Hello,

We run end-of-line packing at our customers' plants, with machines that we own and repair ourselves. Carrying cartons to the pallet is wearing our people out. We need a floor-standing palletizing robot cell, complete with gripper, controls and a short infeed roller conveyor. We would take 300 a year, and can pay 32,000 euros for each.

Our cartons measure 475 × 300 × 315 mm and weigh up to 30 kg. They arrive on rollers whose tops are 504 mm above the floor. The arm must carry 40 kg, gripper included, at 2,000 mm from its turning axis. It fills two pallets, 1,200 × 1,200 × 144 mm, one at each side, up to 2,500 mm above the floor, at six cartons a minute. We own other grippers, so please keep to tool flange ISO 9409-1-63-4-M6.

Space is short. Machine, conveyor and both pallets must stand on 3.5 × 3.5 m of floor, inside a fence that we put up. The casing may be 1,100 mm high at most, so that people see over it. The cell moves between sites on a pallet truck with forks 160 mm wide, 85 mm high and 685 mm over both, and may weigh 950 kg with everything. It can be bolted down.

The halls are dry but full of cardboard dust, so we ask for IP54. There is a 230 V single-phase supply for 3 kW, and air at 6 bar. The cell must suit ISO 10218-2. A carton must not drop in a stop, or when current or air fails, and the arm must not sink.

Our fitters have ordinary tools. Whatever flexes or rubs every day has to be changed on site without taking the arm apart.

Regards,
Head of Operations

---

**Reaching the first and the last carton**

1. **The pallet's far corner is the load case.** The pallets lie against a base stem 720 mm wide, so their far corners are 1,677 mm from the waist axis, and the middle of the outermost carton is 1,460 mm from it. The gripping face hangs 340 mm under the wrist axis. The wrist therefore works from 799 mm (144 + 315 + 340) to 2,840 mm (2,500 + 340).

2. **An arm on a lift.** The links are 845 mm, and 1,000 mm with a 180 mm offset. They stretch to 1,861 mm from a shoulder that stands 140 mm out. Each layer is laid from its far side inwards, so the upper arm has to pass over the layer below, which is 2,185 mm up under the top one. On its way to the outermost carton it clears that layer's near edge only if the shoulder stands at about 1,800 mm or more. Fixed there, the shoulder would need a pedestal about 1,500 mm high, which people can't see over. A 600 mm lift takes it from 1,308 to 1,908 mm, and back down for the lower layers. A gantry over 3,120 mm of pallets would put posts in the trucks' way.

3. **The lift moves between layers.** The arm reaches the conveyor at both ends of the lift's travel, so lift speed doesn't set the rate.

**A low casing over a 600 mm lift**

4. **T-shaped base.** The 1,400 mm wing stops the pallets and holds their sensors. Two tunnels, 190 × 92 mm and 525 mm between centres, take the forks almost centrally under the waist.

5. **The lift stands in a pit between the tunnels.** On the deck, the same lift would raise the casing to 1,122 mm. In the pit it stays at 1,000 mm.

6. **Guides and screw share one datum.** Two size 30 rails carry four blocks, 204 mm apart in height. A block takes about 4.75 kN at rest, (1,550 N m + 2.6 kN × 0.15 m) / (2 × 0.204 m), and 6.1 kN with the 2,100 N m that I estimate in motion. Rail seats and screw supports are milled in one set-up after welding.

7. **The screw has its own brake.** About 265 kg rides on the lift with its load, or 2.6 kN. The 1 kW motor gives 5.4 kN (4.8 N m × 2 × 2π / 0.01 m × 0.9). A brake on the motor alone would let the arm fall if the belt broke. The screw needs about 4 N m, and its brake holds 12.

**Torque at each joint**

8. The arm's own mass, about 53 kg, is an estimate. Shoulder and elbow are reckoned at rest; 3.5 m/s² upward adds 36%, to 1,670 and 690 N m, which their peaks cover.

| Axis | Needed | Rated / peak |
|---|---|---|
| Waist | 235 kg m² × 1.75 rad/s² = 410 N m, in ramps only | 370 / 1,100 |
| Shoulder | 40 kg × 9.81 × 1.861 m + 500 for the arm = 1,230 N m | 1,480 / 3,060 |
| Elbow | 40 kg × 9.81 × 1.016 m + 110 = 510 N m | 695 / 1,500 |
| Wrist | 40 kg × 3.5 m/s² × 0.47 m = 66 N m | 76 / 150 |
| Tool turn | 30 kg carton, 0.8 kg m² × 20 rad/s² = 16 N m | 34 / 74 |

9. **Cycloidal reducers at waist, shoulder and elbow, strain wave units in the wrist.** The waist reducer's bearings take 2,450 N m of tilt. I estimate 1,550 at rest and 2,100 at 3.5 m/s², so the loaded arm is held to 3.5 m/s². A 110° swing at the pallet's far corner then takes about 2 s. A larger reducer would cost more and gain little at six cartons a minute.

10. **Hard stops.** Steel dogs and blocks stop shoulder and elbow 7° past their ranges. Whether they bear the loaded arm at full speed isn't worked out yet. Waist, wrist and tool turn have software limits only.

**Light links at 300 a year**

11. **Hollow sand castings in A356, heat treated to T6.** Die-casting tools for links a metre long wouldn't pay at 300 a year and this price. Steel weldments would load lift and shoulder more. The upper arm is about 142 × 80 mm at its waist with 8 mm walls. Some 810 N m bends it there, which gives under 10 MPa. Even three times that at a threaded hole is below the 60 MPa or so that A356-T6 bears in fatigue, so strength doesn't govern.

12. **Steel rings under the reducer screws.** An M10 head at 45 kN would press 424 MPa into the aluminium (45,000 / 106 mm²). A 5 mm ring at the shoulder brings this to 125 MPa, below the casting's yield of some 165. Its 18 screws hold 7,900 N m, against 3,060 at peak, by friction (18 × 45 kN × 0.15 × 0.065 m).

**A carton that stays on**

13. **Vacuum from above.** Clamps need gaps between cartons, and a fork needs one underneath. At -60 kPa the 21 cells hold about 1,490 N. A 30 kg carton asks 400 N at 3.5 m/s² upward.

14. **Failure keeps the grip.** The ejector's air valve is open without current, and non-return flaps keep the vacuum if the air fails. All six servo motors have brakes. The shoulder's must hold 7.6 N m (1,230 / 161) and the elbow's 3.5 (510 / 145.61), still to be checked in their data.

**Cables and hoses that can be renewed**

15. They pass an energy chain, the column and the hollow waist, then cross shoulder and elbow in free bows. Plugs on a bracket halfway along the upper arm part the trunk from the arm's harness, so either is renewed alone. Wires and hoses enter the wrist through its hollow trunnion. A rotary union passes the air, so no cable crosses the tool joint.

16. The foam pad and its valve plate come off with ten screws.

**Casing, supply and conveyor**

17. The 2 mm steel casing has panels on sponge seals and filtered ventilation. Its two double-curved front corners are printed in nylon, which saves a press tool.

18. The motors total 7.6 kW on a 3 kW supply, so the controller must not run all axes at full power together.

19. Ten 50 mm rollers at 100 mm pitch keep at least three under a carton. A 90 W gear motor drives them by round belts.

**Making**

- Base, casing, brackets and conveyor: laser-cut plate and sheet, bent where needed, with sawn tube. Lift frame and column are milled after welding.
- Links, turret and wrist body: sand castings with draft, machined only at joints and seats. The arm base is cast too, and turned all over.
- Motor plates, wrist nose, trunnion and tool flange: turned, and all but the trunnion then drilled. The flange's neck is hardened and ground for the air seals.
- Covers at the elbow's back, the wrist belt and the wrist: ABS mouldings with draft. The upper arm's hub covers are aluminium sheet. Conveyor guides and gripper chamber: sawn extrusions.
- Bought: motors, reducers, rails, screw, brake, drives, safety relay, ejector, rollers, belts and seals.

**Assembly**

1. Weld the base, bolt the lift frame into the pit, and lower the column onto its rails.
2. Fit screw, brake, motor and belt.
3. Fit the mounting plate with its devices, lower the casing over it, and wire them.
4. Assemble the conveyor.
5. Bolt the waist to the column, still without its motor.
6. Add shoulder drive, waist motor, upper arm, elbow, forearm and wrist.
7. Plug in the harnesses, close the covers and mount the gripper.

**Check against the brief**

- 40 kg: met within the 3.5 m/s² limit and with the tool kept upright. Tilted to level, the load would ask 184 N m of the wrist (40 kg × 9.81 × 0.47 m), more than its peak.
- Reach 2,000 mm: met, 2,001 mm at the pad's middle (140 + 845 + 1,016). An upper arm of 840 mm would miss it by 4 mm.
- Stack of 2,500 mm: in reach, if each layer is laid from its far side inwards. Seven layers end at 2,349 mm (144 + 7 × 315). At the nearest cartons of the top two, the elbow swings back into a full stack on the other pallet at any height of the lift: for the top one, with the lift down and the wrist 510 mm out, its axis lies 275 mm behind the waist's, its barrel reaches 100 mm further, and the stack begins at 360. The controller must make these cartons wait until the full stack is gone; a late truck then costs output. The buyer has still to say whether they may wait; if not, a wider gap between the pallets must be worked out. The layers below are to be tested.
- Six cartons a minute: to be tested.
- Floor 3.5 × 3.5 m: met, 2,928 × 3,120 mm with pallets and floor brackets.
- Casing 1,100 mm: met, 1,000 mm, and 1,048 over the lamps.
- Mass 950 kg: about 815 kg, to be weighed.
- Pallet truck: met for the machine, with 15 mm at each side of a fork but only 7 mm in height. Missed for the conveyor, whose legs stand in the forks' way: it is unplugged and carried by hand, at about 60 kg. That is too heavy: its legs must let the forks in between, under bars that they can lift, at a spacing still to be worked out.
- Rollers at 504 mm and tool flange: met, 479 + 25 mm, and four M6 on 63 mm round a 40 mm pilot.
- IP54, the 3 kW supply and ISO 10218-2: to be tested; the last also needs a risk assessment.
- No dropped carton, no sinking arm: provided for; holding time without air to be tested. When the pressure falls, the controller must set the carton down at once; if the vacuum fades sooner, the gripper needs a reservoir. After a stop or a power cut the arm can't do that, so people must keep clear of a held carton; how long the grip must then last is to be asked of the buyer.
- Repair on site: missed at the wrist, otherwise to be tested. Trunk and pad come off with the arm whole, but the arm's harness ends inside the wrist, and the air union's seals need the tool flange taken off. The wrist body needs a covered opening at each side, to reach the plug and both hoses, which end on either side of the tool motor. Its wall is 5 mm thick and stands 17 mm from the motor, so the openings' size, and bosses for the screws of their covers, have still to be worked out. Question to the buyer: may the flange come off, with its six screws, for the seals?
- Price: not costed; to be worked out against the 32,000 euros. Sand castings, printed corners, the smaller waist reducer and sheet-metal work serve it.

Weak spots are the waist bearings' margin of 350 N m in motion, to be worked out again with weighed parts and for a stop by the brakes, and the waist's lack of a hard stop: an overrun would twist the trunk. The waist needs a dog and block too, beyond the last carton at each side. Their shape has still to be worked out, as a loaded swing of 110° can bring some 395 J to them (235 kg m² × (1.83 rad/s)² / 2).

The model below doesn't have the openings in the wrist body, the waist's dog and block or the conveyor's new stand yet. I won't release it before the repair at the wrist, the hard stops, the brakes, the waist bearings, the conveyor's stand, the gap between the pallets, the price and the holding time without air are settled.

design.py (build123d, millimetres) builds the pieces and their assembly, and ends with product, the parts list, where each made piece names the folder of its shop programs. Its other words: bodies: what moves as one, the first standing still; joins: how the copies of a body hold; joints: a tree, each at 0 in the pose drawn; after: joints that move first; holds_by: the pair that keeps a setting, or hand, or load; stops: copies that meet at the end of a range; couples: gears, screws, belts and cables; order: each copy with the way it comes from, and how far; show: about six seconds of the product at work; stands: false if it is held, hung or bolted down; mounted: what a wall, door or bench holds; prop: only held or worked on; yearly: how many are made in a year; spec: the ratings, loads, sizes and flows of such a product; drives: what moves each axis; tools: tool points with their payload; unit: two parts of one bought reducer or screw; harnesses: wires and cables with their ends, holds and runs, cut to length; tolerances: datums, sizes and fits that matter, by piece. Part 1 of 7:

FILE: design.py
"""Carton palletizing workstation: 40 kg at 2,000 mm, five rotary axes on a 600 mm lift, with its infeed conveyor."""
import math
from bisect import bisect
from functools import cache
from itertools import accumulate
from types import SimpleNamespace as Sizes

from build123d import *


def polar(r, angle, x=0, y=0):
    return (x + r * math.cos(math.radians(angle)), y + r * math.sin(math.radians(angle)))


def ring(d, count, start=0, x=0, y=0):
    return tuple(polar(d / 2, start + 360 * k / count, x, y) for k in range(count))


def grid(dx, dy, x=0, y=0):
    """The corners of a rectangle, or the ends of a line if a side is 0."""
    return tuple(dict.fromkeys((x + i * dx / 2, y + j * dy / 2) for i in (-1, 1) for j in (-1, 1)))


# Threads, ISO 261 and ISO 273
PITCH = {3: 0.5, 4: 0.7, 5: 0.8, 6: 1, 8: 1.25, 10: 1.5, 12: 1.75, 16: 2, 18: 1}
TAP_DRILL = {3: 2.5, 4: 3.3, 5: 4.2, 6: 5, 8: 6.8, 10: 8.5, 12: 10.2, 16: 14, 18: 17}
FINE = (18,)  # sensor threads
CLEAR = {3: 3.4, 4: 4.5, 5: 5.5, 6: 6.6, 8: 9, 10: 11, 12: 13.5, 16: 17.5}
COUNTERBORE = {4: 8.5, 5: 9.5, 6: 11, 8: 14}
HEAD = {3: 5.5, 4: 7, 5: 8.5, 6: 10, 8: 13, 10: 16, 12: 18, 16: 24}
SOCKET = {3: 2.5, 4: 3, 5: 4, 6: 5, 8: 6, 10: 8, 12: 10, 16: 14}
LEAD_IN, PLAY, PRESS, BEARING_FIT, DRAFT, STOCK = 0.5, 0.04, 0.09, 0.02, 1.5, 3
H9 = 0.05  # milled pilots are drawn at the middle of their tolerance
DOWEL_POSITION = 0.1  # the zone of a dowel hole about its pilot, ISO 1101
DOWEL_ROOT, DOWEL_TIP = 10.02, 9.9  # a stepped pin: p6 where it is pressed in; its free end only clocks what a pilot centres
CORD, GROOVE_W, GROOVE_DEPTH = 2, 2.7, 1.55  # O-rings, ISO 3601
THIN_CORD, THIN_SEAT, THIN_DEPTH = 1.5, 8.2, 1.1  # O-rings 5 x 1.5 round the air ways
GASKET_T, SPONGE_T, GASKET_GAP, LIMITER_D = 1, 1.2, 0.8, 9  # rubber is squeezed 20%, and foam 33% down to the washers that lie in it
KEYWAY = 2.8  # DIN 6885: keys are h9 wide, and their ways in the hubs JS9
EDGE_BREAK, INSIDE_R = 0.3, 1.5  # on cut edges that a hand meets, and between moulded walls
CENTRE = ((0, 0),)

# Skeleton
WAIST_X, ARM_Z = 875, 1004
SHOULDER_OUT, SHOULDER_UP = 140, 304
UPPER_L, FORE_L, CRANK = 845, 1000, 180
UPPER_ANGLE, FORE_ANGLE = 53, -64
LIFT_TRAVEL = 600
SHOULDER_RANGE, ELBOW_RANGE = (0, 150), (-170, 45)  # from level, and from straight

# Base
BASE_L, BASE_W, BASE_H, WING_X, WING_W = 1760, 720, 150, 1460, 1400
DECK_T, WALL_T = 20, 10
WALL_H = BASE_H - DECK_T
FORK_X, FORK_W, FORK_H = (512, 1037), 190, 92
ANCHOR_W, ANCHOR_L, ANCHOR_H, ANCHOR_T, ANCHOR_PAD_T = 70, 70, 90, 6, 15
ANCHOR_BOLTS = grid(36, 28, 0, 60)
DECK_WAY, DECK_WAY_D = (380, 80), 60  # cable way through the deck
DECK_CABLES = {"mains": (12, 7.1), "signals": (-12, 10.3)}  # place along x and diameter of what its seal closes round
CONDUITS, CONDUIT_Z, CONDUIT_D, CONDUIT_WALL = {"mains": 262, "signals": 308}, 107, 25, 2.5  # steel tubes across the fork pockets
CONDUIT_X0, CONDUIT_X1 = FORK_X[0] - 25, WING_X + 25
BASE_SOCKETS = tuple((y, CONDUIT_Z) for y in (240, 285, 330))  # the conveyor's supply
PIT_Z = 8  # the lift stands on a floor between the fork pockets
PALLET_EYES = grid(BASE_W + 100, 0, 0, 60)  # on the corner block of an EN 13698 pallet
HAND_HOLES, HAND_HOLE, HAND_COVER_T = grid(950, 0, 0, WALL_H / 2), (220, 90, 25), 3  # in the base's back, for the pallet eyes and the sockets
HAND_COVER, HAND_SCREWS = (250, 116, 8), grid(228, 94)
EARTH_STUD, RESISTOR_AT = (620, 90), (300, -185)  # the braking resistor lies on the deck, in the fan's air

# Cabinet
CAB_X0, CAB_X1, CAB_W, CAB_TOP, SHEET = 15, 1192, 460, 1000, 2
KNEE_X, SLOPE, CORNER_R, EDGE_R, SKIRT = 395, 21, 45, 10, 25
CORNER_X, NOSE_TOP = 70, 825
TAN, COS = math.tan(math.radians(SLOPE)), math.cos(math.radians(SLOPE))
MITRE = math.tan(math.radians(SLOPE / 2))
CONSOLE_L = (KNEE_X - CORNER_X) / COS + SKIRT * TAN
BROW_Z = CAB_TOP - (KNEE_X - CAB_X0) * TAN
SKIRT_Z = CAB_TOP - (KNEE_X - CORNER_X) * TAN - SKIRT / COS
DOOR = ((80, 154, 9), (679, 154, 9), (679, 945, 9), (330, 945, 80), (80, 812, 80))
SIDE_PANEL = ((683, 154, 9), (1213, 154, 9), (1213, 945, 9), (683, 945, 9))
SIDE_SEAT = ((683, 154, 9), (1188, 154, 9), (1188, 945, 9), (683, 945, 9))
BACK_PANEL = ((-226, 154, 9), (226, 154, 9), (226, 945, 9), (-226, 945, 9))
PANEL_GAP, RIM_W, RIM_T, SEAL_IN, SEAL_W, OPENING_IN = 14, 8, 3, 23, 12, 38
FAR_SCREWS = (*grid(571, 520, 379.5, 470), (380, 931), (640, 931))
SIDE_SCREWS, SIDE_HOOKS, BACK_SCREWS = grid(476, 0, 935.5, 910), (760, 1060), grid(424, 600, 0, 550)
GRILLE, GRILLE_CUT, DOOR_VENT, NOSE_VENT_Z, ISOLATOR_Z = 150, 125, (457, 741), 235, 600
SCREEN_AT, SCREEN_L, SCREEN_W, SCREEN_LAP = 165, 282, 356, 10
BUTTON_HOLE, NECK_L, BUTTON_AT, BUTTON_PITCH = 22.3, 36, 365, 80  # IEC 60947-5-1
BUTTONS = tuple((BUTTON_AT, BUTTON_PITCH * k) for k in range(-2, 3))
LAMPS = grid(0, 250, 487)
HINGE_X, HINGE_OUT, HINGE_Z = 87.5, 9.5, (260, 620)
LATCH_AT, LATCH_L, LATCH_THROW, LATCH_CAMS = (666, 550), 740, 14, grid(0, 480)
DOOR_STOP = (LATCH_AT[0] - 6, LATCH_AT[1] + LATCH_L / 2 + 4)  # a screw 1 above the latch's head: the door lifts off only when it is open
ISOLATOR_DEPTH, GLAND_HOLE = 62, 20.3
CABINET_FEET, FOOT_HOLE = (150, 620, 1120), 18
SILL_W, SILL_H, SILL_GAP = 8, 6, 4  # the walls' edge sinks a third into a sponge strip on the deck, until the feet meet their spacers
CAB_Z0 = BASE_H + SILL_GAP
GLANDS, AIR_INLET = ((610, 660), (610, 830), (610, 880)), (610, 745)  # mains, guards and the reset station at the gate

# Lift, about the waist axis
COLUMN_W, COLUMN_WALL, SEAT_DEPTH, CHANNEL_DEPTH = 200, 12, 1.5, 3
TOP_PLATE_W, TOP_PLATE_BORE, TOP_PLATE_T, RAW_PLATE_T = 330, 168, 18, 20
SEAT = COLUMN_W / 2 - SEAT_DEPTH
SHIM_T = 1  # chosen in steps of 0.05 to suit the measured span of the rails
BLOCK_Y = COLUMN_W / 2 - CHANNEL_DEPTH + SHIM_T
FOOT_T, FOOT_REAR, BUFFER_H = 18, 146, 20
FOOT_TOP = PIT_Z + DECK_T + FOOT_T
COLUMN_Z = FOOT_TOP + BUFFER_H
FOOT_BOLTS = (*grid(220, 300), *grid(220, 400))
GUIDE_H, RAIL_W, RAIL_H, RAIL_Z0, RAIL_Z1 = 42, 28, 26, 48, 978  # size 30 profile rail, ISO 12090
BLOCK_L, BLOCK_W, BLOCK_Z, BLOCK_SCREWS = 97, 90, (110, 314), grid(72, 52)  # the loaded arm puts 4.7 kN on a block; 13 of rail is left at the buffers, which give 5
UPRIGHT_W, UPRIGHT_D, UPRIGHT_WALL, UPRIGHT_R, RAIL_SEAT, HEAD_Z, HEAD_T = 140, 80, 10, 15, 2, 966, 12
UPRIGHT_Y = BLOCK_Y + GUIDE_H - RAIL_SEAT
UPRIGHT_MID, RUN_OUT = (FOOT_TOP + HEAD_Z) / 2, 28
RAIL_SCREWS = tuple((0, UPRIGHT_MID + 80 * k) for k in range(-5, 6))
KEY_HOLES, KEY_HOLE_D = tuple((x, UPRIGHT_MID + z) for x, z in BLOCK_SCREWS), 16  # each block is run up to them and tightened on its rail
WIPER_T, HEAD_SEAL_W, HEAD_SEAL_H = 3, 15, 30
EDGE_IN, EDGE_W = TOP_PLATE_W + 6, 12  # sensing edge round the top plate; the lift creeps down its last 50 at 20 mm/s
TOP_OPENING, EDGE_LEAD = EDGE_IN + 2 * EDGE_W + 4, (-(EDGE_IN + EDGE_W) / 2, 120)
SCREW_X, NUT_Z, BRACKET_H = 150, 284, 50
NUT_D, NUT_BORE = 50, 52  # the nut centres itself on the screw: it is tightened next to the fixed bearing, and then the top bearing at full lift
NUT_SCREWS, BRACKET_SCREWS = ring(65, 4, 45), grid(116, 26, 0, NUT_Z + BRACKET_H / 2)
BRIDGE_Z, BRIDGE_T = 214, 15
BRIDGE_TOP = BRIDGE_Z + BRIDGE_T
PEDESTAL_X0, PEDESTAL_X1, PEDESTAL_T, PEDESTALS = 106, 172, 20, grid(0, 190)
PEDESTAL_MID, PEDESTAL_PITCH, PEDESTAL_THREAD, PEDESTAL_DOWEL = (PEDESTAL_X0 + PEDESTAL_X1) / 2, 42, 23, 17
BRIDGE_SCREWS = tuple(at for _, y in PEDESTALS for at in grid(PEDESTAL_PITCH, 0, PEDESTAL_MID, y))
BRIDGE_DOWELS = tuple((PEDESTAL_MID, y) for _, y in PEDESTALS)
SUPPORT_SEAT_W, SUPPORT_SEAT_DEPTH = 74, 2
SUPPORT_PILOT, FIXED_SCREWS, FLOATING_SCREWS = 63, ring(80, 4, 45), ring(70, 4, 45)
LIFT_CENTRES, LIFT_BELT_ANGLE, LIFT_PULLEY_Z = 148.8, -52, 175
LIFT_TAKE_UP, NUT_PLATE_T, SCREW_KEY = 6, 8, (6, 45)
BRAKE_D, BRAKE_T, BRAKE_UP, BRAKE_LUG_T = 92, 19, 5, 8  # the screw's brake hangs from the bridge; a new belt passes under it, and one spacer at a time
BRAKE_Z, BRAKE_LUGS = BASE_H + BRAKE_UP, (-105, 0, 105)
BRAKE_SCREWS = tuple(polar(56, angle) for angle in BRAKE_LUGS)
LIFT_MOTOR = polar(LIFT_CENTRES, LIFT_BELT_ANGLE, SCREW_X)
LIMIT_X, LIMIT_Y, LIMIT_Z = -54.5, 112, (BLOCK_Z[0] - 21, BLOCK_Z[1] + LIFT_TRAVEL + 21)  # the sensors see the guide blocks across 1.5, over the last 14 of the travel
BUFFER_LOW, BUFFER_HIGH = grid(124, COLUMN_W - COLUMN_WALL), grid(0, 116, 118)
CHAIN_R, CHAIN_Z0, CHAIN_Z1, CHAIN_SCREWS = 100, 292, 602, grid(0, 66)
SHELF_T, SHELF_Z0, SHELF_Z1 = 3, CHAIN_Z0 + 14, CHAIN_Z1 + 14
COLUMN_SHELF_SCREWS, FRAME_SHELF_SCREWS = grid(50, 0, 0, SHELF_Z0 + 30), grid(28, 0, UPRIGHT_Y + UPRIGHT_D / 2, SHELF_Z1 + 30)
COLUMN_WAY, COLUMN_WAY_D, COLUMN_STUD = (-60, 345), 14, (-60, 285)  # the earth wire's way out to the column's stud

# Servo motors, IEC 60072 flanges
SERVO = {
    "1 kW": Sizes(frame=130, pilot=110, pilot_h=6, circle=145, screw=8, flange=12, shaft=22, shaft_l=55, key=6, stator=125, brake=48, encoder=38, cap=100, bearing=(25, 52, 15)),
    "3 kW 2500 rpm": Sizes(frame=130, pilot=110, pilot_h=6, circle=145, screw=8, flange=12, shaft=22, shaft_l=55, key=6, stator=140, brake=40, encoder=28, cap=84, bearing=(25, 52, 15)),
    "1.8 kW 3000 rpm": Sizes(frame=110, pilot=95, pilot_h=5, circle=130, screw=8, flange=12, shaft=19, shaft_l=40, key=6, stator=112, brake=36, encoder=26, cap=72, bearing=(20, 47, 14)),
    "400 W": Sizes(frame=60, pilot=50, pilot_h=3, circle=70, screw=5, flange=7, shaft=14, shaft_l=25, key=5, stator=70, brake=28, encoder=22, cap=54, bearing=(15, 32, 9)),
}

# Waist, above the arm flange
DISC_D, DISC_T, DISC_SCREWS, DISC_DOWELS = 340, 18, ring(300, 16, 11.25), ring(300, 2, 45)
ARM_BASE_D, ARM_BASE_TOP, BASE_SPIGOT = 250, 73, 100
DISC_SKIN, DISC_FACED = 1, (TOP_PLATE_BORE - 2, ARM_BASE_D + 2)
CARRIER_Z, WAIST_CARRIER_D, WAIST_FLANGE, WAIST_FLANGE_Z, WAIST_SEAT_Z, WAIST_CASE_RING = 28, 199, 250, 74, 96, 204
WAIST_CARRIER_SCREWS, GEAR_CHAMBER, PINION_WELL = ring(146, 12), 188, 76
DRUM_D, DRUM_Z0, DRUM_Z1 = 300, 88, 156
MODULE, WHEEL_TEETH, PINION_TEETH, BACKLASH = 2, 87, 33, 0.06
WHEEL_Z, WHEEL_T, WHEEL_BORE, WHEEL_SCREWS = 104, 16, 70, ring(86, 6)
PINION_T, PINION_L, PINION_HUB, PINION_SET = 18, 71, 40, (42, 58)
CHAMBER_Z, WAIST_BEARING, WAIST_SEAL = 128, (65, 85, 10), (55, 72, 8)
WAIST_SEAL_Z = CHAMBER_Z + WAIST_BEARING[2] + 2
TUBE_BORE, TUBE_SEAT, TUBE_TOP, WAIST_FACE_RING = 48, 56, 149, 100
WAIST_MOTOR_ANGLE, PAD_W, PAD_Z0, PAD_Z1 = -102, 140, 136, 184
WAIST_MOTOR = polar(MODULE * (WHEEL_TEETH + PINION_TEETH) / 2, WAIST_MOTOR_ANGLE)
WAIST_CASE_HOLES = ring(233, 14, WAIST_MOTOR_ANGLE)
WAIST_CASE_SCREWS = WAIST_CASE_HOLES[1:]  # the first lies under the pinion
DRIVER_WAY, DRIVER_WAY_D = DISC_SCREWS[3], 26  # a flute in the drum's far side, which is turned over each disc screw for the torque wrench
HEAD_D, WALL_NEAR, WALL_FAR = 270, 32, 60
GATE_FLAT = SHOULDER_UP + HEAD_D / 2 - 1  # where the runner is milled off
TURRET_WALL = ((-126, 98), (-126, 215, 90), (-30, 300, 60), (20, 345), (150, 304), (244, 218), (168, 114, 10), (162, 98))
TURRET_WINDOW = ((-108, 157, 14), (34, 157, 14), (14, 262, 20), (-42, 266, 30), (-108, 208, 50))
TURRET_CLAMP_Z, TURRET_WAY, TURRET_BRACKET_SCREWS = 168, (-22, 230), ((46, 182), (-117, 190))
STRUT_POCKET = ((60, 156, 8), (186, 156, 6), (204, 182, 6), (60, 182, 8))
WAIST_PLUGS = ((-30, 80), (30, 80))  # grease ports

# Shoulder and elbow drives, from the output face toward the motor; the pilot centres the arm, one dowel clocks it, and the screws carry the torque
OUTPUT_Z = -71
CYCLOID = {
    "shoulder": Sizes(servo="3 kW 2500 rpm", carrier=160, body=186, flange=221, z0=25, z1=49, length=83, case=ring(204, 16, 11.25), case_screw=10, output=ring(130, 18), dowel=(0, 38), o_ring=100,
                      seat=101, face=116, plate=220, plate_screws=ring(204, 8, 22.5), plate_screw=8, seal=(40, 55, 8), plugs=grid(0, 156)),
    "elbow": Sizes(servo="1.8 kW 3000 rpm", carrier=125, body=151, flange=183, z0=23, z1=43, length=69, case=ring(168, 12, 0), case_screw=8, output=ring(98, 12), dowel=(0, 26), o_ring=70,
                   seat=77, face=92, plate=178, plate_screws=(*ring(164, 4, 15), *ring(164, 4, -15)), plate_screw=6, seal=(35, 47, 7), plugs=grid(130, 0)),
}
SPIGOT_H, INPUT_Z, MOTOR_THREAD = 6, 9, 15
SHOULDER_THREAD = 24  # in the turret, for the reducer's class 12.9 case screws

# Hard stops: a dog on each hub of the upper arm meets a block on the reducer's flange
STOPS = {"shoulder": Sizes(at=247.5, half=25, sweep=SHOULDER_RANGE, circle=188, screws=5), "elbow": Sizes(at=75, half=30, sweep=[-a for a in ELBOW_RANGE], circle=154, screws=3)}
OVERRUN, DOG_T, STOP_Z, STOP_RIB = 7, 8, 5, 7.5

# Upper arm, about its middle plane
UPPER_Y, UPPER_T, UPPER_EDGE, CAST_WALL = 108, 80, 14, 8
HUB_R, TIP_R, UPPER_WAIST = 120, 93, (470, -37)
HUB_SEAT, HUB_FLOOR = UPPER_Y + OUTPUT_Z, 18
HUBS = {"shoulder": Sizes(x=0, opening=156, cover=196, screws=ring(180, 6), clamp=(110, 150)), "elbow": Sizes(x=UPPER_L, opening=122, cover=152, screws=ring(138, 6), clamp=(80, 116))}
CLAMP_RING_T = 5  # steel rings spread the output screws' 45 kN each to 125 MPa on the casting
COVER_T, COVER_Z, COVER_RIM, DOWEL_DEPTH = 3, -38, 9, 12  # the rim under a hub cover is thin enough for the wall to feed it
DRESS_Y, BULKHEAD_X, BULKHEAD_T, BULKHEAD_W = 25, 420, 3, 96  # the harness lies on the arm's far face, and parts at a bracket there
ARM_CLAMPS, ARM_CLAMP_H, ARM_CLAMP_SCREWS = grid(340, 0, BULKHEAD_X, DRESS_Y), 36, grid(0, 33)  # DIN 3015-1 size 3
COUPLERS = {"Tool": (-32, 20), "Elbow": (0, 20), "Wrist": (32, 20)}  # across the arm, and above its face
UNIONS = {"feed": (14, (-16, 43)), "sense": (10, (16, 43))}  # thread and place
BULKHEAD_SCREWS, ARM_BONDS = grid(0, 64, 22), grid(70, 0, BULKHEAD_X, DRESS_Y + 55)
SERRATED_T = 1.8  # serrated washers bond the earth lugs and the plug bracket to the castings
TRUNK_D, ARM_BUNDLE_D, MOUTH = 26, 19.5, 16

# Elbow housing: x along the forearm, y toward the crank
BARREL_D, BARREL_FAR, BARREL_NEAR = 200, 66, 70
JOINT_X, JOINT_D, JOINT_T, JOINT_PILOT, JOINT_SCREWS = 150, 200, 18, 130, ring(182, 8, 22.5)
JOINT_DOWEL = -91
JOINT_DOWEL_HOLE = 8.1  # the spigot centres the forearm and its 8 dowel only clocks it
SCALLOP_D, SCALLOP_CIRCLE, SCALLOP_X = 48, 211, (160, 172)
JOINT_THREAD, JOINT_WASHER_D, JOINT_WASHER_T = 19, 18, 3  # hardened washers spread each screw's 24 kN to 126 MPa on the casting
HOOD = ((-94, 6, 78, -50, 50, 3.5, 0), (-78, 0, 134, -57, 57, 3.5, 0), (-50, 0, 184, -60, 60, 3.5, 0), (0, 10, 237, -62, 63, 3.5, 0),
        (60, 42, 274, -78, 80, 2.9, 0), (110, 72, 280, -94, 94, 2.3, 0), (138, 80, 280, -100, 100, 2, 0), (150, 80, 280, -100, 100, 2, 0))
HOOD_ROOM = ((-72, 40, 128, -44, 44, 3.5, 0), (-50, 30, 170, -51, 51, 3.5, 0), (0, 30, 226, -54, 55, 3.5, 0), (60, 52, 265, -69, 71, 2.9, 0), (110, 82, 270, -84, 84, 2.3, 0), (126, 96, 266, -84, 84, 2.1, 0))
HATCH_CENTRE, HATCH_ANGLE, HATCH_R, HATCH_SEAT, HATCH_L, HATCH_W = (152, 38), 145, 261, 228, 212, 100
HATCH_OPENING, HATCH_SCREWS, SHELL = (120, 60), grid(176, 56), 3
ELBOW_WAY, ELBOW_BOSS_Z, BUSH_FAR, BUSH_NEAR = (16, 202), 72, 30, 25
PAD_FLAT = 97

# Forearm, about its own axis
FORK_R, FORK_HALF = 64, 90
FORE = ((160, -82, 82, -82, 82, 2, 0), (280, -76, 76, -76, 76, 2, 0), (390, -69, 69, -69, 69, 2, 0), (480, -66, 66, -67, 67, 2.1, 0), (565, -64, 64, -72, 72, 2.6, 0),
        (625, -64, 64, -88, 88, 4.5, 0), (680, -64, 64, -90, 90, 5, 0), (900, -64, 64, -90, 90, 5, 0), (FORE_L + FORK_R, -64, 64, -90, 90, 5, 0))
FORE_WALL, GAP_X, GAP_HALF = 7, 880, 54
FORE_RIB, FORE_RIB_Z = (18, 40, 6, 590, -42), 66
COVER_X, CHEEK_Z, POCKET_Z, POCKET_X, POCKET_HALF, POCKET_WALL = 690, 72, 63, 725, 42, 10
COVER_SEAM = 0.8  # between a cover's end, which hides its gate, and the forearm's step
FORE_BONDS = ((736, 0), (850, 0))  # earth screws under the far cover
WRIST_COVER_SCREWS = tuple((x, y) for x in (712, 837, 962) for y in (-50, 50))
WRIST_MOTOR_X, WRIST_MOTOR_Z, WRIST_PULLEY_Z, BELT_COVER_Z, MOTOR_POCKET_X = 800, 81, 95, 112, 935
WRIST_WINDOW, WRIST_BRACKET_SCREWS = (750, 836, 35), grid(108, 60, WRIST_MOTOR_X - 6)

# Wrist
PITCH_OUT_Z, PITCH_OUT_D, PITCH_PILOT, PITCH_FLANGE, PITCH_FLANGE_T, PITCH_L = 42, 64, 86, 107, 10, 52
PITCH_CASE_SCREWS, PITCH_OUT_SCREWS = ring(96, 10, 18), ring(42, 8, 22.5)
WRIST_BEARING, TRUNNION_BORE = (60, 75, 7), 52
TRUNNION_SEAT = WRIST_BEARING[0]
BEARING_SHOULDER, RETAINER_D, RETAINER_SCREWS = 71, 100, ring(88, 4, 45)  # the outer ring lies between a shoulder in the cheek and a retainer
COLLAR_D, COLLAR_T, PULLER_GROOVE = 65, 3, (-53.5, 3, 55)
WRIST_D, WRIST_TOP, WRIST_ROOM_NEAR, WRIST_ROOM_FAR = 104, 92, 36, 44
TURN_MOTOR_Z, TURN_CASE_Z, TURN_OUT_Z, NOSE_Z, FLANGE_Z = -40, -52, -86, -116, -128
TURN_PILOT, TURN_FLANGE, TURN_OUT_D, NECK_D, NECK_GAP = 58, 93, 50, 56, 0.2
TURN_CASE_SCREWS = tuple(polar(41, a) for a in (60, 90, 120, 240, 270, 300))
TURN_OUT_SCREWS, TURN_PLATE_SCREWS = ring(30, 6, 30), grid(82, 36)
FLANGE_D, FLANGE_PILOT, FLANGE_SCREWS, FLANGE_PIN = 80, 40, ring(63, 4, 45), ring(63, 1)  # ISO 9409-1-63-4-M6

# Rotary union: the ejector's feed on +x, the line that senses the vacuum and blows it off on -x
AIR_WAYS, AIR_PIPE_X, AIR_PORT_X, AIR_BORE, PIPE_D, PIPE_HOLE = {1: -96.5, -1: -106.5}, 41, 5, 4, 5, 5.1
AIR_PIPES, AIR_PORTS = (tuple((side * x, 0) for side in AIR_WAYS) for x in (AIR_PIPE_X, AIR_PORT_X))
UNION_SEALS, UNION_SEAL_W, UNION_SEAL_D, UNION_SQUEEZE = (-91.5, -101.5, -111.5), 3.2, 63.5, 0.55  # ISO 7425-2
UNION_GROOVES = (*((z, UNION_SEAL_W, UNION_SEAL_D) for z in UNION_SEALS), *((z, 3.4, 62) for z in AIR_WAYS.values()))
PIPE_SOCKET, PIPE_GLAND, FITTING_H = 5, (7.4, 2), 15
PIPE_WALL, PIPE_Z0, PIPE_Z1 = 1, TURN_CASE_Z - 28, TURN_CASE_Z + PIPE_SOCKET - 1
PIPE_LEAD, PIPE_LEAD_ANGLE = 1.5, 15  # lead-in for the O-ring, ISO 3601-2
PIPE_TIP = PIPE_D - 2 * PIPE_LEAD * math.tan(math.radians(PIPE_LEAD_ANGLE))

# Gripper, below the wrist axis
STEM_D, STEM_WALL, STEM_FLANGE_T = 35, 5, 10
GRIP_Z, GRIP_L, GRIP_W, GRIP_H, CAP_T = -270, 300, 130, 46, 10
ADAPTER_L, ADAPTER_W, ADAPTER_T, ADAPTER_SCREWS = 110, 96, 8, grid(86, 72)
RESTRICTOR_T, FOAM_T = 3, 20
PAD_L = GRIP_L + 2 * (GASKET_GAP + CAP_T)
PAD_Z = GRIP_Z - GRIP_H - GASKET_GAP - RESTRICTOR_T - FOAM_T
CELLS = tuple((43 * i, 37 * j) for i in range(-3, 4) for j in range(-1, 2))
CELL, CELL_VALVE_H = (38, 32, 5), 12  # 21 cells, each behind a check valve with a screen, hold 1,490 N at the -60 kPa that frees the lift
PAD_HOLE, PAD_LAND = 7, 5  # the screws pass the foam, so that plate and pad come off as one
SENSE_PORT, ADAPTER_RING, ADAPTER_GROOVE = (-AIR_PORT_X, 21), 50, 3
RESTRICTOR_SCREWS = tuple((x, y) for x in range(-128, 129, 64) for y in (-58, 58))
CAP_SCREWS, EJECTOR_Z, EJECTOR_D, SUCTION_PORTS = grid(116, 33, 0, -GRIP_H / 2), -16, 20, grid(20, 0, 50)
EXHAUST, EJECTOR_SET, EJECTOR_LAND, EJECTOR_RINGS = ring(12, 4, 45, 0, EJECTOR_Z), (82, 0), 19.7, (-14, 16, 91)
CARTON = (475, 300, 315)

# Conveyor, about its middle
CONVEYOR_X, CONVEYOR_L, CONVEYOR_W, BED_Z0, BED_Z1, BED_T = 2318, 996, 640, 380, 500, 3
ROLLER_D, ROLLER_Z, ROLLER_X = 50, 479, tuple(range(-450, 451, 100))
BELT_D, BELT_R, BELT_GROOVE, BELT_Y, DRIVE_BELT_Y = 6, 22, 7, (264, 276), (240, 252)
STOP_BOTTOM, STOP_TOP, STOP_BOLTS = 396, 590, grid(0, 56, -480, 436)
LEG_X, LEG_Y, LEG_W, LEG_Z, LEG_PLATE_T, LEG_PLUG_T, LEG_SCREWS = 335, 292, 50, 88, 10, 16, grid(100, 0)
BRACE_Z, BRACE_W, SPINE_PLUG_T = 160, 40, 10
BRACE_SLEEVE_D = 13
JOINER_X, JOINER_SCREWS = 468, grid(30, 0)
GUIDE_X0, GUIDE_X1, GUIDE_Y, GUIDE_Z, GUIDE_RAIL_H = -455, 455, 245, 585, 30
STRIP_PLAY = 0.5  # between two extrusions as they are sold
ROD_X, ROD_Z, ROD_D, POST_W, POST_T = 300, 421, 16, 25, 15
TRAY_W, TRAY_Z, TRAY_BOLTS, DRIVE_Z, DRIVE_Y = 160, 200, grid(96, 0, 0, 415), 290, 215
TRAY_WALL_H = 80
TRAY_WAY = (-45, -60)
GEARMOTOR_SCREWS, CONTROL_CUT, EYE_AT = ring(104, 4, 45), (53, 82), (-330, 535)

# Mounting plate
PLATE_Y, PLATE_T, PLATE_X0, PLATE_X1, PLATE_TOP = 185, 4, 85, 565, 835
PLATE_BOLTS = ((130, 150), (325, 150), (520, 150))
AXES = ("Tool", "Wrist", "Elbow", "Shoulder", "Waist", "Lift")
DRIVE_AMPS = dict(zip(AXES, (3.5, 3.5, 7, 15, 7, 7)))
DRIVE_SIZE = {3.5: (40, 156), 7: (50, 156), 15: (80, 179)}  # width and depth
DRIVES = tuple((x, 320) for x in (125, 179, 238, 317, 396, 460))
DRIVE_H, EAR = 175, 8
DIN_Z = 560
DIN_SCREWS = ((102, DIN_Z), (548, DIN_Z))
DIN = {"Breaker": (114, 36, 82, 70), "Safety relay": (146, 22.5, 96, 120), "Mains filter": (194, 56, 90, 70), "Contactor": (258, 45, 80, 85),
       "Terminal block": (370, 62, 70, 50), "Power supply": (434, 56, 110, 110), "Motion controller": (498, 56, 110, 100), "Conveyor breaker": (546, 18, 82, 70)}
CONTACTOR_PITCH = 48
DUCT_Z, DUCT_W, DUCT_H = (455, 660), 40, 60
DUCT_SCREWS = tuple((x, z) for z in DUCT_Z for x in (110, 540))
BOARD_AT, BOARD_L, BOARD_W, BOARD_T, BOARD_UP = (290, 765), 240, 120, 1.6, 8
BOARD_HOLES = (*grid(230, 110), *grid(0, 110))
GUARD_LOOPS = tuple(f"{link}_{channel}" for channel in "AB" for link in ("EDGE", "REMOTE", "REMOTE", "GATE", "GATE", "CURTAIN", "CURTAIN", "SAFE"))
SENSED = ("LOW", "HIGH", "PALLET_1", "PALLET_2", "CARTON")
PLUG_ROW = 48
BOARD_PLUGS = {
    "J1": (-30, -PLUG_ROW, ("+24V", "GND")),
    "J2": (-15, -PLUG_ROW, ("+24V_F", "GND", "BUS_A", "BUS_B")),
    "J3": (-98, PLUG_ROW, ("TEST_A", "STOP_A", "TEST_B", "STOP_B")),
    "J4": (-72, PLUG_ROW, ("+24V_S", "HALT", "JOB", "MODE", "ACK")),
    "J5": (-46, PLUG_ROW, ("+24V_F", "GND")),
    "J6": (-24, PLUG_ROW, ("+24V_S", "GREEN", "+24V_S", "RED")),
    "J7": (-100, -PLUG_ROW, ("+24V_S", "FAN")),
    "J8": (-76, -PLUG_ROW, ("RUN_A", "GND", "RUN_B", "GND", "RESET", "CHECKED")),
    "J9": (-50, -PLUG_ROW, ("RUN_A", "RUN_B", "MOVE")),
    "J10": (98, PLUG_ROW, ("+24V_S", "VALVE", "+24V_S", "AIR")),
    **{f"J{11 + k}": (24 + 19 * k, -PLUG_ROW, ("+24V_S", "GND", name)) for k, name in enumerate(SENSED)},
    "J16": (44, PLUG_ROW, GUARD_LOOPS),
    "J17": (6, -PLUG_ROW, ("+24V_S", "FEED")),
    "J18": (-92, -14, ("+24V_K", "GND", "TEST_A", "SAFE_A", "TEST_B", "SAFE_B", "CHECKED", "RUN_A", "RUN_B", "MOVE")),
    "J19": (-40, 30, ("STOP_A", "EDGE_A", "STOP_B", "EDGE_B")),
    "J20": (107, 14, ("+24V_S", "BLOW", "+24V_S", "GRIP")),
    "J21": (-2, 30, ("SAFE_A", "RESET", "+24V_S", "START")),
}
VALVE_AT, REGULATOR_AT = (448, 765), (530, 745)
VALVE_COILS, VALVE_OUTLETS, SWITCH_AT = grid(26, 0, 0, 25), grid(26, 0, 0, -29), (13, -5)

# Frames
SIDE, END = Plane.XZ, Plane.YZ
FLIP = Rot(180, 0, 0)
COLUMN, WAIST, CONVEYOR = Pos(WAIST_X, 0, 0), Pos(WAIST_X, 0, ARM_Z), Pos(CONVEYOR_X, 0, 0)
NEAR, REAR = Location(SIDE), Location(END)
SHOULDER = WAIST * NEAR * Pos(SHOULDER_OUT, SHOULDER_UP)
UPPER = SHOULDER * Rot(0, 0, UPPER_ANGLE)
UPPER_MID = UPPER * Pos(0, 0, -UPPER_Y)
ELBOW = UPPER * Pos(UPPER_L, 0) * Rot(0, 0, FORE_ANGLE - UPPER_ANGLE)
HATCH = Plane((*polar(HATCH_SEAT, HATCH_ANGLE, *HATCH_CENTRE), 0), (*polar(1, HATCH_ANGLE + 90), 0), (*polar(1, HATCH_ANGLE), 0))
HATCH_EDGE = Plane(HATCH.origin, HATCH.x_dir, (0, 0, -1))
FOREARM = ELBOW * Pos(0, CRANK)
FORK = FOREARM * Pos(FORE_L, 0)
WRIST = FORK * Rot(0, 0, -FORE_ANGLE)
TOOL = Pos(FORK.position)
GRIPPER = TOOL * Pos(0, 0, GRIP_Z)
CONSOLE = Pos(KNEE_X, 0, CAB_TOP) * Rot(0, -SLOPE, 0) * Rot(0, 0, 180)
PLATE = Pos(0, PLATE_Y, 0) * NEAR
FRONT = Pos(CAB_X0, 0, 0) * Rot(0, 0, 180) * REAR
BOTH = (Rot(0, 0, 0), Rot(0, 0, 180))
CASE = {"shoulder": SHOULDER * Pos(0, 0, OUTPUT_Z), "elbow": ELBOW * Pos(0, 0, OUTPUT_Z)}
OUTPUT = {joint: UPPER * Pos(hub.x, 0, OUTPUT_Z) for joint, hub in HUBS.items()}
MOTOR = {
    "Lift": ("1 kW", COLUMN * Pos(*LIFT_MOTOR, BRIDGE_TOP) * Rot(0, 0, 180) * FLIP),
    "Waist": ("1 kW", WAIST * Pos(*WAIST_MOTOR, PAD_Z1) * Rot(0, 0, 180) * FLIP),
    "Shoulder": ("3 kW 2500 rpm", CASE["shoulder"] * Pos(0, 0, CYCLOID["shoulder"].face) * Rot(0, 0, -90) * FLIP),
    "Elbow": ("1.8 kW 3000 rpm", CASE["elbow"] * Pos(0, 0, CYCLOID["elbow"].face) * Rot(0, 0, 90) * FLIP),
    "Wrist": ("400 W", FOREARM * Pos(WRIST_MOTOR_X, 0, WRIST_MOTOR_Z) * Rot(0, 0, 180)),
    "Tool": ("400 W", TOOL * Pos(0, 0, TURN_MOTOR_Z) * Rot(0, 0, 90) * FLIP),
}
CENTRE_GEAR = WAIST * Rot(0, 0, WAIST_MOTOR_ANGLE)
PINION = WAIST * Pos(*WAIST_MOTOR, WHEEL_Z - 1) * Rot(0, 0, WAIST_MOTOR_ANGLE + 180 + 180 / PINION_TEETH)
GEARMOTOR = CONVEYOR * Pos(0, DRIVE_Y, DRIVE_Z) * Rot(-90, 0, 0)


# Features: each works on the part that is being built

def outline(points):
    """A sketch through the corners (x, y) or (x, y, radius)."""
    turn = sum(a[0] * b[1] - a[1] * b[0] for a, b in zip(points, [*points[1:], points[0]]))
    with BuildSketch() as sketch:
        Polygon(*[p[:2] for p in (points if turn > 0 else points[::-1])], align=None)
        for p in points:
            if len(p) > 2 and p[2] > 0:
                fillet(sketch.vertices().sort_by_distance((*p[:2], 0))[0], p[2])
    return sketch.sketch


def oblong(length, width, r=0, x=0, y=0):
    return [(x + i * length / 2, y + j * width / 2, r) for i, j in ((-1, -1), (1, -1), (1, 1), (-1, 1))]


def pad(sketch, z0, z1, plane=Plane.XY, mode=Mode.ADD, taper=0):
    extrude(plane.offset(z0) * sketch, abs(z1 - z0), dir=plane.z_dir * math.copysign(1, z1 - z0), taper=taper, mode=mode)


def prism(points, z0, z1, plane=Plane.XY, mode=Mode.ADD):
    pad(outline(points), z0, z1, plane, mode)


def pocket(points, z0, z1, plane=Plane.XY):
    prism(points, z0, z1, plane, Mode.SUBTRACT)


def block(x0, x1, y0, y1, z0, z1, r=0, mode=Mode.ADD):
    prism([(x0, y0, r), (x1, y0, r), (x1, y1, r), (x0, y1, r)], z0, z1, mode=mode)


def boss(d, z0, z1, at=CENTRE, plane=Plane.XY, mode=Mode.ADD):
    with BuildSketch() as sketch:
        with Locations(*at):
            Circle(d / 2)
    pad(sketch.sketch, z0, z1, plane, mode)


def bore(d, z0, z1, at=CENTRE, plane=Plane.XY):
    boss(d, z0, z1, at, plane, Mode.SUBTRACT)


def slots(length, width, z0, z1, at, plane=Plane.XY, mode=Mode.SUBTRACT):
    with BuildSketch() as sketch:
        with Locations(*at):
            Rectangle(length, width)
    pad(sketch.sketch, z0, z1, plane, mode)


def hexagon(flats, z0, z1, mode=Mode.ADD):
    prism(ring(flats / math.cos(math.pi / 6), 6), z0, z1, mode=mode)


def tapped(d, z0, z1, at=CENTRE, plane=Plane.XY):
    """Blind threads from z0 to z1, drilled three pitches deeper."""
    bore(TAP_DRILL[d], z0, z1 + math.copysign(3 * PITCH[d], z1 - z0), at, plane)
    bore(d, z0, z1, at, plane)


def turned(profile, plane=Plane.XY, mode=Mode.ADD):
    """Revolves the corners (r, z) about the plane's normal."""
    revolve(Plane(plane.origin, plane.x_dir, -plane.y_dir) * outline(profile), Axis(plane.origin, plane.z_dir), mode=mode)


def seat(d, z0, z1, at=(0, 0), plane=Plane.XY):
    """A fitted bore with a lead-in at its mouth z0."""
    way = math.copysign(LEAD_IN, z1 - z0)
    turned([(0, z0), (d / 2 + LEAD_IN, z0), (d / 2, z0 + way), (d / 2, z1), (0, z1)], Plane(plane.from_local_coords(at), plane.x_dir, plane.z_dir), Mode.SUBTRACT)


def stepped(inner, z, *steps):
    """The profile of a sleeve of bore inner that starts at z; each step is (diameter, the z where it ends)."""
    profile = [(inner / 2, z)]
    for d, to in steps:
        profile, z = profile + [(d / 2, z), (d / 2, to)], to
    return profile + [(inner / 2, z)]


def broken(profile):
    """A profile whose corners (r, z, size) are chamfered."""
    out = []
    for a, p, b in zip([profile[-1], *profile], profile, [*profile[1:], profile[0]]):
        out += [tuple(p[i] + (q[i] - p[i]) * p[2] / math.dist(p[:2], q[:2]) for i in (0, 1)) for q in (a, b)] if len(p) > 2 else [p]
    return out


def beside(a, p, b, distance):
    """The corner p of the line a, p, b moved to the line's left, and which way the line turns there."""
    u, v = ((Vector(*n[:2]) - Vector(*m[:2])).normalized() for m, n in ((a, p) if a else (p, b), (p, b) if b else (a, p)))
    shift = Vector(-u.Y - v.Y, u.X + v.X) * (distance / (1 + u.dot(v)))
    return p[0] + shift.X, p[1] + shift.Y, u.cross(v).Z


def inset(points, distance, least=6):
    return [(*beside(a, p, b, distance)[:2], max(p[2] - distance, least)) for a, p, b in zip([points[-1], *points], points, [*points[1:], points[0]])]


def folded(path, t, r, z0, z1, plane=Plane.XY):
    """Sheet of thickness t on the left of the path, bent with the inside radius r."""
    right, left = [], []
    for a, p, b in zip([None, *path], path, [*path[1:], None]):
        x, y, turn = beside(a, p, b, t)
        right.append((*p, (r + t * (turn > 0)) * bool(a and b)))
        left.append((x, y, (r + t * (turn < 0)) * bool(a and b)))
    prism(right + left[::-1], z0, z1, plane)


def deburred(blank, t):
    """Sheet of thickness t whose outline and openings have their edges broken on both faces."""
    with BuildPart() as part:
        add(blank)
        cut = [e for face in part.faces() if 2 * face.area < t * sum(e.length for e in face.edges()) for e in face.edges()]
        chamfer([e for e in cut if cut.count(e) == 1 and not e.is_closed and abs(e.length - t) > 1e-3], EDGE_BREAK)
    return part.part


def drafted(points, up, down, plane=Plane.XY):
    """A cast block that tapers both ways from the parting plane."""
    for height in (up, -down):
        if height:
            pad(outline(points), 0, height, plane, taper=DRAFT)


def lean(height):
    return abs(height) * math.tan(math.radians(DRAFT))


# Flowing castings: lofts through rows (x, y0, y1, z0, z1, fullness, parting)

def cross_section(x, y0, y1, z0, z1, n, mid, slope, side):
    """The outline across X at x: y0 to y1 wide at height mid, z0 to z1 high. n: 2 an ellipse, 3 full, 6 nearly square; (above, below) if they differ. Both halves lean in from mid by slope, the draft."""
    y, half, edges = (y0 + y1) / 2, (y1 - y0) / 2, []
    for high, power in zip((z1 - mid, z0 - mid), n if isinstance(n, tuple) else (n, n)):
        if abs(high) < 1e-6:
            edges.append(Edge.make_line((x, y1, mid), (x, y0, mid)))
            continue
        lean = min(slope * abs(high), 0.6 * half)
        turns = [k * math.pi / 400 for k in range(401)]
        rise = [abs(math.sin(t)) ** (2 / power) if 0 < k < 400 else 0 for k, t in enumerate(turns)]
        fine = [Vector(x, y + (half - lean * r) * math.copysign(abs(math.cos(t)) ** (2 / power), math.cos(t)), mid + high * r) for t, r in zip(turns, rise)]
        run = [0, *accumulate((b - a).length for a, b in zip(fine, fine[1:]))]
        spots = [(bisect(run, s := run[-1] * k / 12) - 1, s) for k in range(1, 12)]
        points = [fine[0], *(fine[i] + (fine[i + 1] - fine[i]) * ((s - run[i]) / (run[i + 1] - run[i])) for i, s in spots), fine[-1]]
        ways = [Vector(0, -lean, way * high).normalized() * (run[-1] / 12) for way in (1, -1)]
        edges.append(Edge.make_spline(points, ways, parameters=list(range(13)), scale=False))
    return Wire([edges[side < 0], Edge.make_line((x, y0, mid), (x, y1, mid))] if side else edges)


def rounded(s, depth, how):
    """Rows that close the end s over depth: a "dome", a barrel about "y" or "z" (which narrows at its tip, for draft), or "flat" with an edge of that radius."""
    x, y0, y1, z0, z1, n, mid = s
    y, out = (y0 + y1) / 2, []
    for f in (0.12, 0.2, 0.3, 0.4, 0.5, 0.6, 0.7, 0.8, 0.87, 0.93, 0.97, 0.99, 1):
        fy, fz = {"dome": (f, f), "y": (1, f), "z": (f, 1 - (1 - f) ** 4 * 1.3), "flat": (1, 1)}[how]
        edge = abs(depth) * (1 - f) * (how == "flat")
        out.append((x + depth * (1 - math.sqrt(1 - f * f)), y + (y0 - y) * fy + edge, y + (y1 - y) * fy - edge, mid + (z0 - mid) * fz + edge, mid + (z1 - mid) * fz - edge, n, mid))
    return out


def even(rows):
    """Rows at even steps, on curves that pass through the given ones and never overshoot them: a loft through uneven sections bulges."""
    flat = [(*r[:5], *(r[5] if isinstance(r[5], tuple) else (r[5], r[5])), r[6]) for r in rows]
    steps = [math.hypot(b[0] - a[0], max(abs(v - u) for u, v in zip(a[1:5], b[1:5]))) for a, b in zip(flat, flat[1:])]
    rates = [[(v - u) / h for u, v in zip(a, b)] for a, b, h in zip(flat, flat[1:], steps)]
    slopes = [rates[0], *([2 * p * q / (p + q) if p * q > 0 else 0 for p, q in zip(a, b)] for a, b in zip(rates, rates[1:])), rates[-1]]
    out, count = [], min(max(round(sum(steps) / 15), 20), 40)
    for i in range(count):
        s, k = i * sum(steps) / (count - 1), 0
        while k < len(steps) - 1 and s > steps[k]:
            s, k = s - steps[k], k + 1
        t, h = s / steps[k], steps[k]
        r = [(1 + 2 * t) * (1 - t) ** 2 * a + t * (1 - t) ** 2 * h * p + t * t * (3 - 2 * t) * b + t * t * (t - 1) * h * q for a, b, p, q in zip(flat[k], flat[k + 1], slopes[k], slopes[k + 1])]
        out.append((*r[:5], (r[5], r[6]), r[7]))
    return out


def laid(rows, wall, start, end, past):
    rows = [(*r[:5], r[5] if len(r) > 5 else 2.5, r[6] if len(r) > 6 else (r[3] + r[4]) / 2) for r in rows]
    if wall:
        slope = lambda k, i: (rows[min(k + 1, len(rows) - 1)][i] - rows[max(k - 1, 0)][i]) / (rows[min(k + 1, len(rows) - 1)][0] - rows[max(k - 1, 0)][0])
        rows = [(r[0], *(r[i] + wall * math.hypot(1, slope(k, i)) * (1 if i % 2 else -1) for i in range(1, 5)), *r[5:]) for k, r in enumerate(rows)]
    for way, how in ((1, start), (-1, end)):
        first, rest = (rows[0], rows[1:]) if way > 0 else (rows[-1], rows[-2::-1])
        first = (first[0] + way * (wall if how else -past * bool(wall)), *first[1:])
        rows = ((rounded(first, way * max(how[0] - wall, 1), how[1]) if how else [first]) + rest)[::way]
    return even(rows)


def body(rows, wall=0.0, start=None, end=None, side=0, past=1.0, draft=1.5, at=Plane.XY):
    """A smooth solid along X through rows (x, y0, y1, z0, z1, n, mid); n and mid may be left off; mid = z0 (a flat bottom) is for solid bodies with square or dome ends only.
    start, end: (depth, "dome", "y", "z" or "flat") closes that end inside the first or last x, round or with an edge radius, and the next row lies further in than depth; None cuts it square and leaves it open.
    With wall: the room inside, which runs past an open end. side: 1 or -1 gives only what lies above or below mid; a room then reaches 1 past it, so that a half shell is the one less the other. at: where X, Y and Z lie."""
    rows = [(*r[:6], r[6] - side * bool(wall)) for r in laid(rows, wall, start, end, past)]
    near = [(rows[max(k - 1, 0)], rows[min(k + 1, len(rows) - 1)]) for k in range(len(rows))]
    steep = [min(math.hypot(1, max(abs(b[1] - a[1]), abs(b[2] - a[2])) / (b[0] - a[0])), 4) for a, b in near]
    return Solid.make_loft([at * cross_section(*r, math.tan(math.radians(draft)) * s, side) for r, s in zip(rows, steep)])


# Base

def cabinet_foot_holes():
    return [(x, side * (CAB_W / 2 - SHEET - FOOT_HOLE)) for x in CABINET_FEET for side in (-1, 1)]


def foot_outline(gap=0):
    """The lift's foot; with a gap, the opening in the deck that it goes down through."""
    half = [(FOOT_REAR + gap, 224 + gap, 6), (-135 - gap, 224 + gap, 6), (-135 - gap, 130 - gap, 6), (-104 - gap, 130 - gap)]
    return half + [(p[0], -p[1], *p[2:]) for p in half[::-1]]


def resistor_screws():
    return grid(DRIVE_H + 2 * EAR, 0, *RESISTOR_AT)


def deck_blank():
    half = [(0, BASE_W / 2), (WING_X, BASE_W / 2), (WING_X, WING_W / 2), (BASE_L, WING_W / 2)]
    with BuildPart() as part:
        prism(half + [(x, -y) for x, y in half[::-1]], 0, DECK_T)
        pocket(foot_outline(1), 0, DECK_T, Plane(COLUMN))
        bore(8, 0, DECK_T, [*cabinet_foot_holes(), *PLATE_BOLTS])
        bore(6, 0, DECK_T, resistor_screws())
        bore(DECK_WAY_D, 0, DECK_T, [DECK_WAY])
    return part.part


def make_deck():
    return deburred(deck_blank(), DECK_T)


def make_pit_floor():
    with BuildPart() as part:
        block(FORK_X[0] + FORK_W + WALL_T - WAIST_X, FORK_X[1] - WALL_T - WAIST_X, WALL_T - BASE_W / 2, BASE_W / 2 - WALL_T, 0, DECK_T)
        bore(16, 0, DECK_T, FOOT_BOLTS)
    return part.part

def make_base_side():
    with BuildPart() as part:
        block(0, WING_X, 0, WALL_H, 0, WALL_T)
        for x in FORK_X:
            pocket([(x, -1), (x + FORK_W, -1), (x + FORK_W, FORK_H, 5), (x, FORK_H, 5)], 0, WALL_T)
    return part.part


def anchor_places(width):
    return [side * (width - ANCHOR_W - 2 * WALL_T) / 2 for side in (-1, 1)]


def make_cross_wall(length, *holes):
    """Holes are (diameter, places)."""
    with BuildPart() as part:
        block(-length / 2, length / 2, 0, WALL_H, 0, WALL_T)
        for d, places in holes:
            bore(d, 0, WALL_T, places)
    return part.part


def conduit_holes():
    return CONDUIT_D + 0.1, [(y, CONDUIT_Z) for y in CONDUITS.values()]


def make_base_front():
    return make_cross_wall(BASE_W - 2 * WALL_T)


def hand_cover_screws():
    return [(y + u, z + v) for y, z in HAND_HOLES for u, v in HAND_SCREWS]


def make_base_back():
    with BuildPart() as part:
        add(make_cross_wall(WING_W, (GLAND_HOLE, BASE_SOCKETS), (6, hand_cover_screws())))
        for at in HAND_HOLES:
            pocket(oblong(*HAND_HOLE, *at), 0, WALL_T)
    return part.part


def make_hand_hole_cover():
    with BuildPart() as part:
        prism(oblong(*HAND_COVER), 0, HAND_COVER_T)
        bore(CLEAR[6], 0, HAND_COVER_T, HAND_SCREWS)
    return part.part


def make_wing_wall():
    return make_cross_wall(WING_W, conduit_holes(), (18, PALLET_EYES))


def make_fork_rib():
    return make_cross_wall(BASE_W - 2 * WALL_T, conduit_holes())


def make_wing_end():
    return make_cross_wall(BASE_L - WING_X - 2 * WALL_T)


def make_conduit():
    with BuildPart() as part:
        turned(stepped(CONDUIT_D - 2 * CONDUIT_WALL, CONDUIT_X0, (CONDUIT_D, CONDUIT_X1)))
    return part.part


def make_anchor_pad():
    with BuildPart() as part:
        block(-ANCHOR_W / 2, ANCHOR_W / 2, 25, ANCHOR_H, 0, ANCHOR_PAD_T, 3)
        bore(10, 0, ANCHOR_PAD_T, ANCHOR_BOLTS)
    return part.part


def make_anchor_bracket():
    with BuildPart() as part:
        folded([(0, ANCHOR_H), (0, 0), (ANCHOR_L, 0)], ANCHOR_T, 8, -ANCHOR_W / 2, ANCHOR_W / 2, SIDE)
        bore(CLEAR[10], 0, ANCHOR_T, ANCHOR_BOLTS, END)
        bore(CLEAR[16], 0, ANCHOR_T, [(ANCHOR_L - 25, 0)])
    return part.part


# Cabinet

def make_cabinet_nose():
    w = CAB_W / 2
    with BuildPart() as part:
        folded([(CORNER_X, w), (CAB_X0, w), (CAB_X0, -w), (CORNER_X, -w)], SHEET, CORNER_R - SHEET, CAB_Z0, NOSE_TOP)
        pocket(oblong(GRILLE_CUT, GRILLE_CUT, 2, 0, NOSE_VENT_Z), 0, CORNER_X, END)
        bore(BUTTON_HOLE, 0, CORNER_X, [(0, ISOLATOR_Z)], END)
    return part.part


STANDOFF_HOLE, CLINCH_HOLE, CLINCH_H = {3: 4.2, 5: 7.1}, 8.7, 4


def make_side_frame(clinch_hole, clinched):
    with BuildPart() as part:
        prism([(CORNER_X, CAB_Z0), (CAB_X1, CAB_Z0), (CAB_X1, CAB_TOP - SKIRT), (KNEE_X + SKIRT * MITRE, CAB_TOP - SKIRT), (CORNER_X, SKIRT_Z)], 0, SHEET)
        for shape in (DOOR, SIDE_SEAT):
            pocket(inset(shape, OPENING_IN), 0, SHEET)
        bore(CLEAR[6], 0, SHEET, SIDE_SCREWS)
        bore(clinch_hole, 0, SHEET, clinched)
    return part.part


def make_near_frame():
    return make_side_frame(CLINCH_HOLE, [DOOR_STOP])


def make_far_frame():
    return make_side_frame(STANDOFF_HOLE[5], FAR_SCREWS)


def make_back_wall():
    w, r = CAB_W / 2 - SHEET, EDGE_R - SHEET
    with BuildPart() as part:
        prism([(-w, CAB_Z0), (w, CAB_Z0), (w, CAB_TOP - SHEET, r + 0.5), (-w, CAB_TOP - SHEET, r + 0.5)], 0, SHEET)
        pocket(inset(BACK_PANEL, OPENING_IN), 0, SHEET)
        bore(STANDOFF_HOLE[5], 0, SHEET, BACK_SCREWS)
    return part.part


def hood_panel(length):
    """A panel with a skirt down each side, mitred where console and top meet."""
    w = CAB_W / 2
    folded([(w, -SKIRT), (w, 0), (-w, 0), (-w, -SKIRT)], SHEET, EDGE_R - SHEET, SHEET * MITRE, length, END)
    pocket([(0, 0), (2 * SKIRT * MITRE, -2 * SKIRT), (0, -2 * SKIRT)], -CAB_W, CAB_W, SIDE)


def cabinet_top_blank():
    with BuildPart() as part:
        hood_panel(CAB_X1 - KNEE_X)
        pocket(oblong(TOP_OPENING, TOP_OPENING, 8, WAIST_X - KNEE_X), 0, -SHEET)
        bore(BUTTON_HOLE, 0, -SHEET, [(x - KNEE_X, y) for x, y in LAMPS])
    return part.part


def make_cabinet_top():
    """Its edges are broken at the rear end and round the opening; the others are welded and ground flush."""
    with BuildPart() as part:
        add(cabinet_top_blank())
        opening = part.faces().sort_by(Axis.Z)[-1].inner_wires().sort_by(SortBy.LENGTH)[-1]
        rear = [e for e in part.faces().sort_by(Axis.X)[-1].edges() if e.length > 2 * SHEET]
        chamfer([*opening.edges(), *rear], EDGE_BREAK)
    return part.part


def make_console():
    brow, w = (KNEE_X - CAB_X0) / COS, CAB_W / 2 - CORNER_R
    with BuildPart() as part:
        hood_panel(CONSOLE_L)
        folded([polar(BROW_Z - NOSE_TOP, SLOPE - 90, brow), (brow, 0), (CONSOLE_L, 0)], SHEET, EDGE_R - SHEET, -w, w, SIDE)
        pocket(oblong(SCREEN_L - 2 * SCREEN_LAP, SCREEN_W - 2 * SCREEN_LAP, 2, SCREEN_AT), 0, -SHEET)
        bore(BUTTON_HOLE, 0, -SHEET, BUTTONS)
    return part.part
